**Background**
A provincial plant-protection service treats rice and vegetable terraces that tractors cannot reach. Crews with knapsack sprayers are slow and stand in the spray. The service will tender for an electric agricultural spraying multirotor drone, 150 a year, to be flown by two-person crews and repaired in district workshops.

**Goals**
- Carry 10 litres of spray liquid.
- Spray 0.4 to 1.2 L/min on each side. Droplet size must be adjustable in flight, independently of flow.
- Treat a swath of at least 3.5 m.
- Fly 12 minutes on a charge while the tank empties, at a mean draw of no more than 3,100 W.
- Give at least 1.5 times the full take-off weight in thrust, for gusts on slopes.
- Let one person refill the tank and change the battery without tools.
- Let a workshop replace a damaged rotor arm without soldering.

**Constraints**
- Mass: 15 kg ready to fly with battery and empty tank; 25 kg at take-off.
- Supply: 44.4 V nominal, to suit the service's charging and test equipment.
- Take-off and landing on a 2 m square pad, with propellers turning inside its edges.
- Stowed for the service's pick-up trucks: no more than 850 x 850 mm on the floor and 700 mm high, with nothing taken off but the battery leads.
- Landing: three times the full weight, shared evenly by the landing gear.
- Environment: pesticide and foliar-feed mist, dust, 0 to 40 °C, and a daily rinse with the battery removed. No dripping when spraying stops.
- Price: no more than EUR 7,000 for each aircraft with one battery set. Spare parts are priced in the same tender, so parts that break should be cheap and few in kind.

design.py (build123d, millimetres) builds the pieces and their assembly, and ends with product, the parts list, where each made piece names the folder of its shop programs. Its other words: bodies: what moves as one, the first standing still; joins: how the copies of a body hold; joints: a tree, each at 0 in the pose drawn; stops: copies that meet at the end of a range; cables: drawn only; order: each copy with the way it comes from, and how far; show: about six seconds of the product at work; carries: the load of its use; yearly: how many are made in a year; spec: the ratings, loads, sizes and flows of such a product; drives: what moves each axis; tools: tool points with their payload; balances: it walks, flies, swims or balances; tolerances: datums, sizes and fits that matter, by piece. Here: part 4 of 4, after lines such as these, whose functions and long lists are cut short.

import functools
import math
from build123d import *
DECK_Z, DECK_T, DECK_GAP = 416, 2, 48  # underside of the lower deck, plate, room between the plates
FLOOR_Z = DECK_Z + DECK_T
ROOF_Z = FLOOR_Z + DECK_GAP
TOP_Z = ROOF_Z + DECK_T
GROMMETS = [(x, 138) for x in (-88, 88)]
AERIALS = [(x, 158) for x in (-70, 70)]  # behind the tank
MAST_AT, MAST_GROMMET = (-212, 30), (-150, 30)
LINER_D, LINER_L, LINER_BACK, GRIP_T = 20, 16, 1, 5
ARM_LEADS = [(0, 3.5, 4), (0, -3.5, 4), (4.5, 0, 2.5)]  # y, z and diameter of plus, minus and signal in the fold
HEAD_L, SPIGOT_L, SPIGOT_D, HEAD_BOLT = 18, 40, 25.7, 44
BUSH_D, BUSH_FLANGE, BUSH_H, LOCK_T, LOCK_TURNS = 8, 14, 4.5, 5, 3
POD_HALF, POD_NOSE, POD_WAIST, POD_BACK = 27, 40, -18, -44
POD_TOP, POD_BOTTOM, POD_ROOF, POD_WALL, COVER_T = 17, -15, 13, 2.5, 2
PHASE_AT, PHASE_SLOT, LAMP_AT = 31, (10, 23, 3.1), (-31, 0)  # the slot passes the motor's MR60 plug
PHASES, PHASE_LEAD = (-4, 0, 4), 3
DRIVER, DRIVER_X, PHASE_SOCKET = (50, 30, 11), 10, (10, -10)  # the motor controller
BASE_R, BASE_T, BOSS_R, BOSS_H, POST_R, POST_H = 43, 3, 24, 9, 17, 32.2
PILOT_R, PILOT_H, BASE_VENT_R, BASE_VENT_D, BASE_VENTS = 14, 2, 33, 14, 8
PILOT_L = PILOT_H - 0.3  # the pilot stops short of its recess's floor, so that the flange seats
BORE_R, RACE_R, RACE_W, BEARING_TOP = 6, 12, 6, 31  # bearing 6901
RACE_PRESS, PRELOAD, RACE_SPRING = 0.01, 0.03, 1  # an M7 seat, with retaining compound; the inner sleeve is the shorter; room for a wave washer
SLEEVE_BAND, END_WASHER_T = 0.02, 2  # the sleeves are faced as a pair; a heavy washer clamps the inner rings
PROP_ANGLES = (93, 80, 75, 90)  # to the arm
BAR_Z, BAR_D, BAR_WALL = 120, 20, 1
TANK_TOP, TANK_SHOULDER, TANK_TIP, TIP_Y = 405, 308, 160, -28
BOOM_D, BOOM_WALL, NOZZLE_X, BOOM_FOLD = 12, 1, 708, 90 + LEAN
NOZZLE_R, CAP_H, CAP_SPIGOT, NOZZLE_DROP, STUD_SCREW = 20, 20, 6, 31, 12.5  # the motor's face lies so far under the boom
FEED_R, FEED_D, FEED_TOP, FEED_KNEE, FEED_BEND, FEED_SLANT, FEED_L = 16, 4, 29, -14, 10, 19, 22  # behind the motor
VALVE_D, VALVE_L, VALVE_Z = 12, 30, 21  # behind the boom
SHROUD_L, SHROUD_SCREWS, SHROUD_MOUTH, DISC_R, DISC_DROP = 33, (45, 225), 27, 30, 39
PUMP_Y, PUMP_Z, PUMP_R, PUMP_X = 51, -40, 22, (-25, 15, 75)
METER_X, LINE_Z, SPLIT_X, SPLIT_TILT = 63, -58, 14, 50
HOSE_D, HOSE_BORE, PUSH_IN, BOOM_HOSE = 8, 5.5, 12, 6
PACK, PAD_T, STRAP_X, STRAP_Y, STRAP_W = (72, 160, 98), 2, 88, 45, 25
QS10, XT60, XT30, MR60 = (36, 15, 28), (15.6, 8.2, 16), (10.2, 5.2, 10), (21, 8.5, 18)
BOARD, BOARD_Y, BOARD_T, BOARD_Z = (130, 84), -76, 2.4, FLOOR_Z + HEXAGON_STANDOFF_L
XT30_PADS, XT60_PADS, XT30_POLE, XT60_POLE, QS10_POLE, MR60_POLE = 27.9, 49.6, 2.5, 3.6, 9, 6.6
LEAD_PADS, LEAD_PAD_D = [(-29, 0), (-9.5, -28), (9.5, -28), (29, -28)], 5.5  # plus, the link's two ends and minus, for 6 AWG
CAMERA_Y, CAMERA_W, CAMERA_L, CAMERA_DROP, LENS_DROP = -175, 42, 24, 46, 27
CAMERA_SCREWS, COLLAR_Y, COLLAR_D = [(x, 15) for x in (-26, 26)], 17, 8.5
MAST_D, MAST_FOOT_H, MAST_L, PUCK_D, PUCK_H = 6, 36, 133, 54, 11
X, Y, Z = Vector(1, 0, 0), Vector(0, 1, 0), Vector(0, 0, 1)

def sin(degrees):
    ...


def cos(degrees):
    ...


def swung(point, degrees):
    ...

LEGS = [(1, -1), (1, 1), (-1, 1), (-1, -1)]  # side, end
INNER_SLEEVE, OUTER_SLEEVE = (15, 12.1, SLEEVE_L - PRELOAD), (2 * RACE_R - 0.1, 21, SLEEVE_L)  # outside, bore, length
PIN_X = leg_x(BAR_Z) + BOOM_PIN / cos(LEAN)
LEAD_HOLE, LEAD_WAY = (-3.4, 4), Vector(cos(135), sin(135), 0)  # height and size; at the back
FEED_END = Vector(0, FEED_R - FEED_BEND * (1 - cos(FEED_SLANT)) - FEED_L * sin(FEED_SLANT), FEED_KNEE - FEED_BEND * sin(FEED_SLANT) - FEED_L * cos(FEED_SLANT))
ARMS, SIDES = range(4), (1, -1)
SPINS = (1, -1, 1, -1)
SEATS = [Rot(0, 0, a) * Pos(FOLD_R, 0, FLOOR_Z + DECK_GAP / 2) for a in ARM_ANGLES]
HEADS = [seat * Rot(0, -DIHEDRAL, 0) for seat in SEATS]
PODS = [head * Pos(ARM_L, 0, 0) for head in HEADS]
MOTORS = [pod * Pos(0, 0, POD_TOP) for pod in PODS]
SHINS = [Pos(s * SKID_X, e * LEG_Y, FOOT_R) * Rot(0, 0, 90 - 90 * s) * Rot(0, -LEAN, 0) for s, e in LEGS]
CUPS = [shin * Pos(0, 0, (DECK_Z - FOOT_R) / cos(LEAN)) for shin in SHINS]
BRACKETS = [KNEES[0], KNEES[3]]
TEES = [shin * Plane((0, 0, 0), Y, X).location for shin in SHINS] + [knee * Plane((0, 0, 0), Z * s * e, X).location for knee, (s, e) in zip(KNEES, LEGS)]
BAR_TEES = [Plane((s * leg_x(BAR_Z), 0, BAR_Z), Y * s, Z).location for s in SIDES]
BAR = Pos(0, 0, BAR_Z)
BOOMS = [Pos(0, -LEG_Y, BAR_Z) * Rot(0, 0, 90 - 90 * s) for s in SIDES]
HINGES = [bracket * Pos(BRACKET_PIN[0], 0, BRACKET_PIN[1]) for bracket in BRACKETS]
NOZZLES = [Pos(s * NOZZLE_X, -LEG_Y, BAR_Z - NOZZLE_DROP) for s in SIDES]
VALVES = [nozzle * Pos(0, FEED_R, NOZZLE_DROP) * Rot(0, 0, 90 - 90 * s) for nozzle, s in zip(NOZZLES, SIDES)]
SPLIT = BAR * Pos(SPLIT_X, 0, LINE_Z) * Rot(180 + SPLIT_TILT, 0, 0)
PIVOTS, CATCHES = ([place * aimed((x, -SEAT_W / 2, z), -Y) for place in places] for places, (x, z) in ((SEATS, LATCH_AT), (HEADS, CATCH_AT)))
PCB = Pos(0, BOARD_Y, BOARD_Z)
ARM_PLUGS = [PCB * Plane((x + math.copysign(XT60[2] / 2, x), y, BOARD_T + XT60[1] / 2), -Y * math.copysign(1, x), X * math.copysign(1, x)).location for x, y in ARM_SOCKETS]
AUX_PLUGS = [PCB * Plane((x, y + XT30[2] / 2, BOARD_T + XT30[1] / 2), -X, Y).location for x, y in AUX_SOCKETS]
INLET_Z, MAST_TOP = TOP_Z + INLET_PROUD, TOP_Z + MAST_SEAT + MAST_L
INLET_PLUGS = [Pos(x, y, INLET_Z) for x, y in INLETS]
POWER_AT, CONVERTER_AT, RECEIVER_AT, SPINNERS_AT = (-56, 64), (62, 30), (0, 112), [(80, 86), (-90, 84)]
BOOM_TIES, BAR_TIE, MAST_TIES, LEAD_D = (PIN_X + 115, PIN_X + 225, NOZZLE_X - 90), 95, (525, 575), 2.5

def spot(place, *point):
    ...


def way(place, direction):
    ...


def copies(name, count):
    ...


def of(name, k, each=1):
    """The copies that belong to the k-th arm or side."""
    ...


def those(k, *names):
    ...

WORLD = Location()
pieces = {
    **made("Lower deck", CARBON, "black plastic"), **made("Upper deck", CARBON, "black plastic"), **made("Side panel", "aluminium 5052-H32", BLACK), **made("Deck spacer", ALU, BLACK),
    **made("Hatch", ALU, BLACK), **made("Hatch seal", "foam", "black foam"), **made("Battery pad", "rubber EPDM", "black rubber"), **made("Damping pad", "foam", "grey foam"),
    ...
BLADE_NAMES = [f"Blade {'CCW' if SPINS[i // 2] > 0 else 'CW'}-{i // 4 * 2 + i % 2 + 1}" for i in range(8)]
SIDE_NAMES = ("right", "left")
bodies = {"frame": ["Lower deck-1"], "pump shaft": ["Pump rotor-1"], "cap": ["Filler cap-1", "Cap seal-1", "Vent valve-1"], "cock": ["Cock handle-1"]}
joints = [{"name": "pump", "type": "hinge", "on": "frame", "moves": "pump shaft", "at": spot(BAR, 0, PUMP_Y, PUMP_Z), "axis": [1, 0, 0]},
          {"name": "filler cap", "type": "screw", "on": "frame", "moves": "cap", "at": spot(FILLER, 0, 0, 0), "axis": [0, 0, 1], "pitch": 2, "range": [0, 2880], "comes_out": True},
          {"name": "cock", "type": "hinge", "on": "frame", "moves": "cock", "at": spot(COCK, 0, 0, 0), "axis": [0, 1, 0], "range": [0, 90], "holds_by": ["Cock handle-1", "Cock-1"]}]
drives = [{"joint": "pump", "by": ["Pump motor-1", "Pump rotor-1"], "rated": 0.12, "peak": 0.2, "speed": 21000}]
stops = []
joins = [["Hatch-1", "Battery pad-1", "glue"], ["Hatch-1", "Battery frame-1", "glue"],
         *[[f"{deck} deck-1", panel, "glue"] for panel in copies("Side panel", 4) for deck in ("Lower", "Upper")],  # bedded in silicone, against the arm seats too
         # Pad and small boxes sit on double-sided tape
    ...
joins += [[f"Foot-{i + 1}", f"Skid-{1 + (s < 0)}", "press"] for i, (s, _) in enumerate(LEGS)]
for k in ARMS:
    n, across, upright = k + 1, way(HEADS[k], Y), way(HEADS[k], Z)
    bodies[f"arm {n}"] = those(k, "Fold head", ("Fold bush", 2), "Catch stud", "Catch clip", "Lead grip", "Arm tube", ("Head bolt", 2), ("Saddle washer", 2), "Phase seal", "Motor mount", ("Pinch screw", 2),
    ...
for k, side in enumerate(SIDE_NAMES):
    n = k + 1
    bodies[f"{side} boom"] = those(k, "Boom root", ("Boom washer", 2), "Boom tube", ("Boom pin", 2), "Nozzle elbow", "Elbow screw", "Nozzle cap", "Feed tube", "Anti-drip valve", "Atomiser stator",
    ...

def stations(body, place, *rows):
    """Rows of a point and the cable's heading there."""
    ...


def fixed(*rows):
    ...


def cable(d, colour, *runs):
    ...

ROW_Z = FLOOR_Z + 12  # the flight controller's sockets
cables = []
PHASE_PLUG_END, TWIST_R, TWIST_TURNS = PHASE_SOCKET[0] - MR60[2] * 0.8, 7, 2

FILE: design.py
for k in ARMS:
    # A fold draws 34 mm of harness from the loop in the frame; its twist in the tube lets the mount's cover down. The braid round it is left off
    sx, sy, arm = (1 if k < 2 else -1), (1 if k in (1, 2) else -1), f"arm {k + 1}"
    for colour, pole, (y, z, d), past in zip(("red", "black", "white"), (-1, 1, 0), ARM_LEADS, ((-6, -7), (6, -7), (0, -5))):
        if not pole:
            start = fixed((sx * 18, sy * 24, ROW_Z, sx, 0, 0), (sx * 70, sy * 20, 456, sx, 0, 0.2), (sx * 104, sy * 20, 460, sx, 0, 0), (sx * 122, sy * 38, 460, 0, sy, 0),
                          (sx * 104, sy * 56, 460, -sx, 0, 0), (sx * 84, sy * 76, 459, 0, sy, -0.1))
        elif sy < 0:
            start = stations("frame", ARM_PLUGS[k], (pole * XT60_POLE, 0, XT60[2] * 0.8, 0, 0, 1))
            start += fixed((sx * 116, -92, 434 + z, sx, 0, 0), (sx * 134, -74, 440 + z, 0, 1, 0.2), (sx * 112, -54, 446 + z, -sx, 0, 0.15), (sx * 90, -76, 450 + z, 0, -1, 0))
        else:
            start = stations("frame", ARM_PLUGS[k], (pole * XT60_POLE, 0, XT60[2] * 0.8, 0, 0, 1))
            start += fixed((sx * 120, -62, 427 + z, sx, 0, 0), (sx * 156, -26, 430 + z, 0, 1, 0.1), (sx * 156, 20, 440 + z, 0, 1, 0.1), (sx * 128, 48, 444 + z, -sx, 0, 0), (sx * 100, 76, 444 + z, 0, 1, 0))
        turns = [(x, math.degrees(math.atan2(z, y)) + 90 * i) for i, x in enumerate(range(80, 281, 25))]
        lay = [(x, *swung((TWIST_R, 0), a), 25, *swung((0, TWIST_R * math.pi / 2 * (0 < i < 4 * TWIST_TURNS)), a)) for i, (x, a) in enumerate(turns)]
        cables += [cable(d, colour, start, stations("frame", SEATS[k], (-96, y, z, 1, 0, 0), (-48, y, z, 1, 0, 0), (-8, y, z, 1, 0, 0)),
                         stations(arm, HEADS[k], (LINER_BACK + GRIP_T, y, z, 1, 0, 0), (HEAD_L + SPIGOT_L, y, z, 1, 0, 0), *lay),
                         stations(arm, PODS[k], (POD_BACK, past[0], past[1] + 2, 1, 0, -0.1), (DRIVER_X - DRIVER[0] / 2, past[0], past[1] - 3, 1, 0, 0)))]
    for i, (colour, y) in enumerate(zip(("red", "black", "yellow"), PHASES)):  # the bight lets the plug out of the mount with the cover
        out, back, z = PHASE_SOCKET[1] + (1 - i) * MR60_POLE, 14.6 + i * 3.1, POD_BOTTOM + DRIVER[2] + MR60[1] / 2
        cables += [cable(PHASE_LEAD, colour, stations(arm, PODS[k], (PHASE_PLUG_END, out, z, -1, 0, 0), (PHASE_PLUG_END - (back - out) / 2, (out + back) / 2, z, 0, 1, 0), (PHASE_PLUG_END, back, z, 1, 0, 0),
                                                      (PHASE_AT - 17, back, z - 2, 1, -0.1, 0), (PHASE_AT, y, POD_ROOF, 0, 0, 1), (PHASE_AT, y, POD_TOP + BOSS_H - 4.2, 0, 0, 1)))]
    cables += [cable(1, colour, stations(arm, PODS[k], (LAMP_AT[0] + x, 0, POD_BOTTOM + 5, 0, 0, 1), (DRIVER_X - DRIVER[0] / 2, 2.5 * x, -6, 1, 0, 0))) for colour, x in (("red", -1.2), ("black", 1.2))]

PACK_FRONT, MAIN_LEAD = -PACK[1] / 2, 7
BIGHTS = [((-24, -140, 556, -0.3, 1, 0.5), -27), ((-8, -138, 562, -0.2, 1, 0.4), -14), ((6, -126, 540, 0.3, 0.8, 1), 16), ((26, -126, 540, 0.4, 0.8, 1), 38)]
for i, ((bight, at), pad) in enumerate(zip(BIGHTS, (0, 2, 1, 3))):
    place, pole, colour, (x, y) = INLET_PLUGS[i // 2], QS10_POLE * (1 if i % 2 else -1), "black" if i % 2 else "red", LEAD_PADS[pad]
    tail, end = Vector(spot(place, pole, 0, -QS10[2])), Vector(spot(PCB, x, y, BOARD_T + MAIN_LEAD / 2))
    drop = tail.Z - end.Z
    level = (end - tail + Z * drop).normalized()
    cables += [cable(MAIN_LEAD, colour, stations("frame", place, (pole, 0, QS10[2] * 0.8, 0, 0, 1)), fixed(bight, (at, PACK_FRONT, 559, 0, 1, 0))),
               cable(MAIN_LEAD, colour, fixed((*tail, *-Z), (*(tail + (level - Z) * drop), *level), (*end, *level)))]


def downlead(s, dx, dy):
    """Through a grommet that is then filled with silicone, down the back of the tank and along its funnel to the crossbar."""
    x, y = s * GROMMETS[1][0] + dx, GROMMETS[1][1] + dy
    return fixed((x, y, FLOOR_Z + 5, 0, 0, -1), (x, y, DECK_Z - 6, 0, 0, -1), (x, y - 5, TANK_SHOULDER, 0, -0.1, -1), (x * 0.55, y * 0.55, 226, -s * 0.45, -0.6, -0.8), (s * 17 + dx / 2, 44 + dy, 166, -s * 0.3, -0.3, -1),
                 (s * 12 + dx / 2, 40 + dy, 134, 0, 0, -1))


PUMP_TOP = BAR_Z + PUMP_Z + 12
on_bar, on_boom, on_mast = ((d + lead) / 2 + 0.1 for d, lead in ((BAR_D, LEAD_D), (BOOM_D, BOOM_HOSE), (MAST_D, LEAD_D)))
beside_hose = (6.4, -3.4)  # where a boom's lead lies, behind and below its axis
for colour, pole in (("red", -1), ("black", 1)):
    aux = [stations("frame", place, (pole * XT30_POLE, 0, XT30[2] * 0.8, 0, 0, 1)) for place in AUX_PLUGS]
    cables += [cable(2, colour, aux[0], fixed((POWER_AT[0] - pole * 3, POWER_AT[1] - 22, FLOOR_Z + 5, 0, 1, 0))),
               cable(2, colour, aux[2], fixed((CONVERTER_AT[0] - pole * 3, CONVERTER_AT[1] - 22, FLOOR_Z + 4, 0, 1, 0))),
               cable(2, colour, aux[1], fixed((38 - pole * 2, 60, 436, 0, 1, 0), (76, 126 + pole * 2, 440, 1, 1, 0)), downlead(1, pole * 1.1, 1.9),
                     fixed((30, 46 + pole * 2, 115, 1, 0, 0), (72, 48 + pole * 2, 115, 1, 0, 0), (88, 48 + pole * 2, 106, 0, 0, -1), (PUMP_X[2], 48 + pole * 2, PUMP_TOP - 2, -1, 0, 0))),
               cable(2, colour, fixed((CONVERTER_AT[0] + 6 - pole * 2, CONVERTER_AT[1] + 22, FLOOR_Z + 4, 0, 1, 0), (SPINNERS_AT[0][0] - pole * 2, SPINNERS_AT[0][1] - 15, FLOOR_Z + 4, 0, 1, 0))),
               cable(2, colour, fixed((CONVERTER_AT[0] - 8 - pole * 2, CONVERTER_AT[1] + 22, FLOOR_Z + 4, 0, 1, 0), (20, 70 + pole * 2, 434, -1, 0, 0), (-70, 36 + pole * 2, 440, -1, -0.2, 0),
                                      (SPINNERS_AT[1][0] + pole * 2, SPINNERS_AT[1][1] - 15, FLOOR_Z + 4, 0, 1, 0)))]
for k, s in enumerate(SIDES):
    (x, y), boom = SPINNERS_AT[k], f"{SIDE_NAMES[k]} boom"
    cables += [cable(LEAD_D, "black", fixed((x, y + 15, FLOOR_Z + 4, 0, 1, 0), (s * 87, 124, 436, 0, 1, 0.2)), downlead(s, -s * 1.4, -1.2),
                     fixed((s * 32, 24, 118, s, -0.3, 0), (s * (BAR_TIE - 8), on_bar, BAR_Z, s, 0, 0), (s * (BAR_TIE + 8), on_bar, BAR_Z, s, 0, 0), (s * 165, 6, 102, s, 0, -0.1), (s * 240, 2, 100, s, -0.2, 0)),
                     stations(boom, BOOMS[k], (PIN_X + 56, s * 18, -6, 1, -s * 0.5, 0.1), *[(x, s * beside_hose[0], beside_hose[1], 1, 0, 0) for x in (BOOM_TIES[0] - 5, BOOM_TIES[-1] + 5)]),
                     stations(boom, NOZZLES[k], *([(-34, 24, 14, 0.5, 0.4, -1)] if s > 0 else [(24, 27, 14, -1, 0.4, -0.4), (-8, 40, 3, -1, 0, -0.3), (-23, 30, -2.5, 0, -1, -0.1)]),
                              (*(LEAD_WAY * (NOZZLE_R + 1) + Z * LEAD_HOLE[0]), *-LEAD_WAY), (*(LEAD_WAY * 9 + Z * -1.8), *(Z * 0.2 - LEAD_WAY)))),
               cable(1.6, "white", fixed((s * 18, 16, ROW_Z, s, 0, 0), (x - s * 26, 46, 440, s * 0.5, 1, 0), (x - s * 5, y - 15, FLOOR_Z + 4, 0, 1, 0))),
               cable(2, "grey", fixed((s * 23, RECEIVER_AT[1] + 6, FLOOR_Z + 7, s, 0, 0), (s * 62, 146, 440, s * 0.6, 1, 0), (s * AERIALS[1][0], AERIALS[1][1], DECK_Z + 8, 0, 0, -1))),
               # a 6 x 4 polyethylene hose, pushed into the tee and the anti-drip valve and tied along the back of the boom
               cable(BOOM_HOSE, "clear", *([stations("frame", SPLIT, (0, -7, 0, 0, -1, 0), (0, -19, 0, 0, -1, 0), (19, -38, 0, 1, 0, 0)), stations("frame", BAR, (100, 24, -26, 1, 0, 0.1))] if s > 0 else
                                           [stations("frame", SPLIT, (-7, 0, 0, -1, 0, 0), (-22, 0, 0, -1, 0, 0)), stations("frame", BAR, (-116, 8, -28, -1, 0, 0.15))]),
                     stations("frame", BAR, (s * 236, 8, -28, s, -0.2, 0)),
                     stations(boom, BOOMS[k], (PIN_X + 56, s * 24, 0, 1, -s * 0.6, 0.1), *[(x, s * on_boom, 0, 1, 0, 0) for x in (BOOM_TIES[0] - 5, BOOM_TIES[-1] + 5)]),
                     stations(boom, VALVES[k], (-VALVE_L, 0, 2, 1, 0, 0), (PUSH_IN - VALVE_L, 0, 2, 1, 0, 0)))]

cables += [cable(2, "white", fixed((18, 8, ROW_Z, 1, 0, 0), (44, 50, 444, 0.2, 1, 0), (80, 124, 444, 1, 1, 0)), downlead(1, 1.5, -1),
                 fixed((30, 54, 115, 1, 0.2, 0), (72, 56, 115, 1, 0, 0), (88, 56, 106, 0, 0, -1), (PUMP_X[2], 56, PUMP_TOP - 2, -1, 0, 0))),  # pump signal
           cable(2, "grey", fixed((-18, 8, ROW_Z, -1, 0, 0), (-44, 50, 444, -0.2, 1, 0), (-80, 124, 444, -1, 1, 0)), downlead(-1, -1.2, 1.2),
                 fixed((22, 32, 119, 1, -0.2, 0), (68, 24, 117, 1, -0.2, 0), (88, 16, 98, 0, -0.3, -1), (METER_X + 8, 4, 78, -1, 0, 0))),  # flow meter
           cable(3, "black", fixed((POWER_AT[0] + 8, POWER_AT[1] - 22, FLOOR_Z + 8, 0, -1, 0), (-40, 6, 434, 0.6, -0.8, 0), (-18, 0, ROW_Z, 1, 0, 0))),  # 5 V and pack voltage
           cable(2, "grey", fixed((0, RECEIVER_AT[1] - 15, FLOOR_Z + 7, 0, -1, 0), (0, 32, ROW_Z, 0, -1, 0))),  # receiver
           cable(LEAD_D, "black", fixed((-18, -8, ROW_Z, -1, 0, 0), (-120, 20, 440, -1, 0.4, 0.2), (*MAST_GROMMET, ROOF_Z - 4, 0, 0, 1), (*MAST_GROMMET, TOP_Z + 3, 0, 0, 1), (-176, 30, 482, -1, 0, 0),
                                   *[(MAST_AT[0] + on_mast, MAST_AT[1], z, 0, 0, 1) for z in (MAST_TIES[0] - 3, MAST_TIES[1] + 3)], (MAST_AT[0] + 4, MAST_AT[1] + 22, MAST_TOP + 2.5, 0, 0, 1))),  # satellite antenna
           *[cable(2, colour, fixed((s * 1.2, CAMERA_Y + COLLAR_Y, DECK_Z - LENS_DROP + 13.7, 0, 0, 1), (s * 1.2, CAMERA_Y + COLLAR_Y, FLOOR_Z + 2, 0, 0, 1), (s * 12, -162, 427, s, 0, 0),
                                    (s * 50, -132, 452, s * 0.2, 1, 0.1), (s * 52, -50, 454, 0, 1, 0), *end))
             for s, colour, end in ((1, "black", [(CONVERTER_AT[0] + 9, CONVERTER_AT[1] - 22, FLOOR_Z + 4, 0, 1, 0)]),  # the camera's supply
                                    (-1, "yellow", [(-30, 50, 452, 0.2, 1, 0), (-12, RECEIVER_AT[1] - 15, FLOOR_Z + 7, 0, 1, 0)]))]]


def put(names, direction=None, travel=30, place=WORLD, **more):
    return {"put": [names] if isinstance(names, str) else names, **({"from": way(place, direction), "travel": travel} if direction else {}), **more}


def group(name, steps, direction, travel, place=WORLD):
    return [{"group": name, "steps": steps}, put("@" + name, direction, travel, place)]


def tee_steps(halves, place, bolts):
    return [put(halves[0], Z, 25, place), put(halves[1], -Z, 25, place), put([f"Tee bolt-{i + 1}" for i in bolts], Z, 20, place), put([f"Tee nut-{i + 1}" for i in bolts], -Z, 12, place)]


order = [put("Lower deck-1"), put(copies("Camera nut", 2), Z, 10),
         *[step for k in ARMS for step in group(f"seat {k + 1}", [put(of("Arm seat", k)), put(of("Seat dowel", k, 2), -Z, 12), put(of("Cable bush", k), X, 30, SEATS[k])], Z, 60)],
         put(copies("Deck spacer", 8), Z, 60), put(copies("Lower deck screw", 16) + copies("Spacer screw", 8), -Z, 15),
         put(copies("Leg socket", 4), -Z), put(copies("Leg socket screw", 12), Z, 15), put(copies("Board post", 4), Z), put(copies("Post screw", 4), -Z, 12),
         put(copies("Grommet", 2), Z, 12), put(copies("Aerial", 2), -Z, 20), put(copies("Aerial nut", 2), Z, 12),
         *group("camera", [put("Camera case-1"), put("Camera-1", Y), put("Camera lid-1", Y), put(of("Camera screw", 0, 2), Y, 15)], -Z, 20), put(copies("Camera bolt", 2), -Z, 15),
         *group("tank", [put("Tank-1"), put(copies("Tank boss", 4), Z, 15), put(copies("Tank insert", 4), Z, 12), put("Filler neck-1", Z), put("Tank outlet-1", -Z),
                         put(["Cock-1", "Cock handle-1"], -Z, 12), put(["Strainer-1", "Strainer bowl-1"], -Z, 12)], -Z, 120),
         put(copies("Tank screw", 4), Z),
         put("Damping pad-1", Z), put(["Flight controller-1", "Power module-1", "Converter-1", "Receiver-1", *copies("Atomiser controller", 2)], Z, 50)]
for i, (s, e) in enumerate(LEGS):
    order += [put(f"Leg-{i + 1}", -Z, 45, CUPS[i]), put(f"Leg bolt-{i + 1}", Y * e, 35), put(f"Leg nut-{i + 1}", -Y * e, 12)]
for k, s in enumerate(SIDES):
    clamp = [put(f"Boom bracket-{k + 1}", -Z, 130, BRACKETS[k]), put(f"Bracket pin-{k + 1}", -Y, 25, BRACKETS[k]), put(f"Bracket screw-{k + 1}", -Y, 25, BRACKETS[k])]
    for first, tube_name, before in ((4, f"Rail-{k + 1}", []), (0, f"Skid-{k + 1}", clamp)):
        pair = [first + 2 * k, first + 2 * k + 1]
        steps = [tee_steps(of("Tee half", t, 2), TEES[t], (2 * t, 2 * t + 1)) for t in pair]
        order += [*before, steps[0][1], steps[1][1], put(tube_name, X, 30, SHINS[2 * k]), steps[0][0], steps[1][0], *steps[0][2:], *steps[1][2:]]
bar_steps = [tee_steps(of("Crossbar tee half", k, 2), BAR_TEES[k], range(16 + 4 * k, 20 + 4 * k)) for k in range(2)]
order += [bar_steps[0][0], bar_steps[1][0],
          *group("pump", [put("Pump cradle-1"), put("Pump pad-1", -Z), put(["Pump motor-1", "Pump head-1", "Pump rotor-1"], -Z), put(copies("Pump screw", 4), Z, 15),
                          put("Flow meter-1", -Z), put(copies("Meter screw", 2), Z, 15), put("Crossbar-1", Z), put(copies("Cradle cap", 2), Z),
                          put(copies("Cradle bolt", 2), Z, 40),
                          put(copies("Cradle nut", 2), -Z, 12), put("Link hose-1", -X, 15), put("Hose tee-1", -X, 15), put("Delivery hose-1", in_place="threaded")], -Z, 60),
          *bar_steps[0][1:], *bar_steps[1][1:], put("Suction hose-1", in_place="threaded"), put(copies("Side panel", 4), Z, 60),
          *group("upper deck", [put("Upper deck-1"), put(copies("Hatch nut", 6) + copies("Loop nut", 12), -Z, 10), put(copies("Strap loop", 6), Z, 10), put(copies("Loop screw", 12), Z, 12),
                                put(copies("Deck plug", 4), Z, 12), put("Socket seal-1", -Z, 10),
                                put("Mast grommet-1", Z, 12), put("Mast foot-1", Z), put("Mast screw-1", -Z, 15), put("Mast rod-1", Z), put("Mast plate-1", Z), put("Satellite antenna-1", Z)], Z, 50),
          put(copies("Upper deck screw", 24), Z, 15),
          # Through the hatch; the battery sockets are already on the board's leads
          *[{"put": [f"Battery socket-{i}"], "path": [[0, 0, -18], [0, 60, 0], [0, 0, 60]]} for i in (1, 2)], put(copies("Battery socket screw", 4), Z, 12),
          *group("board", [put("Distribution board-1"), put(copies("Arm socket", 4) + copies("Auxiliary socket", 3), Z, 15)], Z, 60), put(copies("Board screw", 4), Z, 12),
          put(copies("Auxiliary plug", 3), Y, 10)]
for k in ARMS:
    n, head, side = k + 1, HEADS[k], (1 if k < 2 else -1)
    step = lambda names, direction=None, travel=30: put(those(k, *names), direction, travel, head)
    pair = lambda name, travel: [put(copy, Y * s, travel, head) for copy, s in zip(of(name, k, 2), SIDES)]
    upper, lower = ([f"Bearing outer ring-{i}", f"Bearing inner ring-{i}"] for i in (2 * n, 2 * n - 1))
    motor = [step(["Motor base"]), put(upper, -Z, 40, head), step(["Outer sleeve"], -Z), step(["Inner sleeve"], -Z), put(lower, -Z, 12, head), step(["Stator core", "Stator winding"], Z, 35),
             *group(f"bell {n}", [step(["Motor bell"]), step(["Magnet ring"], -Z), step(["Motor shaft"], Z, 50)], Z, 45, head), step(["Shaft washer"], -Z, 10), step(["Shaft screw"], -Z, 15),
             step(["Bearing spring"], -Z, 10)]
    # The motor's plug drops through the mount's slot and meets the controller outside the mount; the controller's harness, with its XT60, goes down the tube and through head and seat
    arm = [step(["Motor mount"]), step(["Phase seal"], Z, 10), *group(f"motor {n}", motor, Z, 15, head), step([("Motor screw", 4)], -Z, 35),
           *group(f"controller {n}", [step(["Mount cover"]), step(["Lamp"], Z, 12), step(["Motor controller"], Z), step(["Phase plug"], -X, 12)], -Z, 25, head), step([("Cover screw", 4)], -Z, 12),
           step(["Arm tube"], -X, 50), step(["Mount bolt"], -Z, 12), step([("Pinch screw", 2)], Z, 25),
           *group(f"head {n}", [step(["Fold head"]), *pair("Fold bush", 6), step(["Catch stud"], -Y, 10), step(["Catch nut"], -Y, 15), put(of("Catch clip", k), -X, 8, CATCHES[k])], -X, 45, head),
           *pair("Saddle washer", 10), *pair("Head bolt", 12), step(["Lead grip"], -X, 20)]
    order += [*group(f"arm {n}", arm, X, 30, head), step(["Fold bolt"], -Y, 45), step(["Fold nut"], Y, 12),
              {"put": of("Arm plug", k), "path": [[10 * side, 0, 0], [0, 0, 16], [-40 * side, 0, 0], [0, 0, 60]]},
              {**step(["Latch"], -Y, 12), "turn": {"at": spot(PIVOTS[k], 0, 0, 0), "axis": way(PIVOTS[k], Z), "angle": 45}}, step(["Latch bush"], -Y, 12), step(["Latch screw"], -Y, 15),
              step(["Propeller hub"], Z, 12), put(of("Blade washer", k, 4)[::2], Z, 15, head), put(BLADE_NAMES[2 * k:2 * n], Z, 15, head), put(of("Blade washer", k, 4)[1::2], Z, 12, head),
              step([("Blade spring", 2)], Z, 12), step(["Hub plate"], Z, 12), step([("Blade screw", 2)], Z, 15), step([("Hub screw", 4)], Z, 25)]
for k in range(2):
    step = lambda names, direction=None, travel=30: put(those(k, *names), direction, travel, NOZZLES[k])
    inward, hinge = -X * SIDES[k], HINGES[k]
    boom = [step(["Nozzle cap"]), step(["Atomiser stator", "Atomiser rotor"], -Z, 45), step([("Atomiser screw", 2)], Z, 25), step(["Feed tube"], -Z, 75), step(["Nozzle shroud"], -Z, 50),
            *[put(screw, Vector(cos(a), sin(a), 0), 10) for screw, a in zip(of("Shroud screw", k, 2), SHROUD_SCREWS)], step(["Nozzle grommet"], LEAD_WAY, 8), step(["Spray disc"], -Z),
            step(["Nozzle elbow"], Z, 15), step(["Elbow screw"], -X, 25), step(["Boom tube"], inward), step(["Boom root"], inward), step([("Boom pin", 2)], -Y, 20), step(["Anti-drip valve"], Z, 12),
            *[put(washer, Y * s, 5, hinge) for washer, s in zip(of("Boom washer", k, 2), SIDES)]]
    bolt = [step(["Boom bolt"]), *[put(piece, Y, 40, hinge) for piece in of("Boom spring", k, 2)[::-1] + of("Boom sleeve", k)]]
    order += [*group(f"boom {k + 1}", boom, -inward, 30), *group(f"boom bolt {k + 1}", bolt, -Y, 40, hinge), put(of("Boom nut", k), Y, 12, hinge)]
order += [put(copies("Boom tie", 6) + copies("Crossbar tie", 2) + copies("Mast tie", 2), in_place="tied"),
          put(["Foot-1", "Foot-4"], -Y), put(["Foot-2", "Foot-3"], Y), put("Filler basket-1", Z, 60), *group("cap", [put("Filler cap-1"), put("Cap seal-1", -Z), put("Vent valve-1", -Z)], Z, 25),
          put("Hatch seal-1", Z), put(copies("Hatch spacer", 6), Z, 10), put("Hatch-1", Z), put(copies("Hatch screw", 6), Z, 12), put(["Battery pad-1", "Battery frame-1"], Z),
          put(["Battery pack-1", "Balance plug-1", "Balance plug-3", "Charge plug-1"], Z), put(["Battery pack-2", "Balance plug-2", "Balance plug-4"], Z),
          put(copies("Battery strap", 2), in_place="threaded"), put(copies("Battery plug", 2), Z, 20),
          put("Splash cover-1", Z, 120), put("Cover strap-1", in_place="threaded")]

SPRAYING = {**{f"rotor {k + 1}": 2160 + (90 - PROP_ANGLES[k]) * SPINS[k] for k in ARMS}, "pump": 2880, "right disc": 3600, "left disc": 3600}

# The sleeves' lengths set the bearings' preload; JS7 on the seat as drawn is M7 on the bearing's 24
tolerances = {name: {"datums": [[(d + hole) / 4, 0, 0]], "features": [{"at": [(d + hole) / 4, 0, length], "place": SLEEVE_BAND}]}
              for name, (d, hole, length) in (("Inner sleeve", INNER_SLEEVE), ("Outer sleeve", OUTER_SLEEVE))}
tolerances["Motor base"] = {"datums": [[BOSS_R, 0, 0], [PILOT_R, 0, -PILOT_L / 2]], "features": [{"at": [0, 0, BEARING_TOP / 2], "d": 2 * RACE_R - RACE_PRESS, "size": "JS7"}]}

product = {
    "name": "Four-rotor crop spraying drone, 10 litres",
    "yearly": 150,
    "pieces": pieces, "bodies": bodies, "joins": joins, "joints": joints, "stops": stops, "drives": drives,
    "tools": [{"on": "Tank-1", "at": [0, 23, TANK_SHOULDER], "payload_kg": 10}],
    "balances": True,
    "carries": [{"on": ["Tank-1"], "newtons": 100}],
    "cables": cables,
    "tolerances": tolerances,
    "order": order,
    "show": [{"move": SPRAYING, "seconds": 3.5, "steady": True},
             {"move": {**{f"blade {k + 1}{letter}": 78 * s for k in ARMS for letter, s in zip("ab", SIDES)}, **{f"lock {k + 1}": 360 * LOCK_TURNS for k in ARMS}, "cock": 90}, "seconds": 0.8},
             {"move": {f"latch {k + 1}": 120 for k in ARMS}, "seconds": 0.5},
             {"move": {**{f"fold {k + 1}": 80 for k in ARMS}, "right boom": 100, "left boom": 100}, "seconds": 1.5}],
    "spec": {"grams": 15000, "volts": 44.4, "watts": 3100, "run_hours": 0.2,
             "loads": [{"on": "Motor mount-1", "newtons": 147, "way": way(PODS[0], Z), "at": spot(MOTORS[0], 0, 0, 0)}],  # full thrust; the four arms are alike
             # The flow meter holds each atomiser to 0.4 to 1.2 L/min, which takes 0.017 N m at 9000 rpm
             "flows": [{"of": "water", "bar": 3.5, "in": [0, TIP_Y, TANK_TIP + 1], "out": spot(SPLIT, -5, 0, 0), "bore": 4, "open": {"cock": 0}, "shut": {"cock": 90}},
                       *[{"of": "water", "bar": 3.5, "in": spot(valve, PUSH_IN - VALVE_L + 1, 0, 2), "out": spot(nozzle, *(FEED_END + Vector(0, sin(FEED_SLANT), cos(FEED_SLANT)))), "bore": 2.5}
                         for valve, nozzle in zip(VALVES, NOZZLES)]]},
}
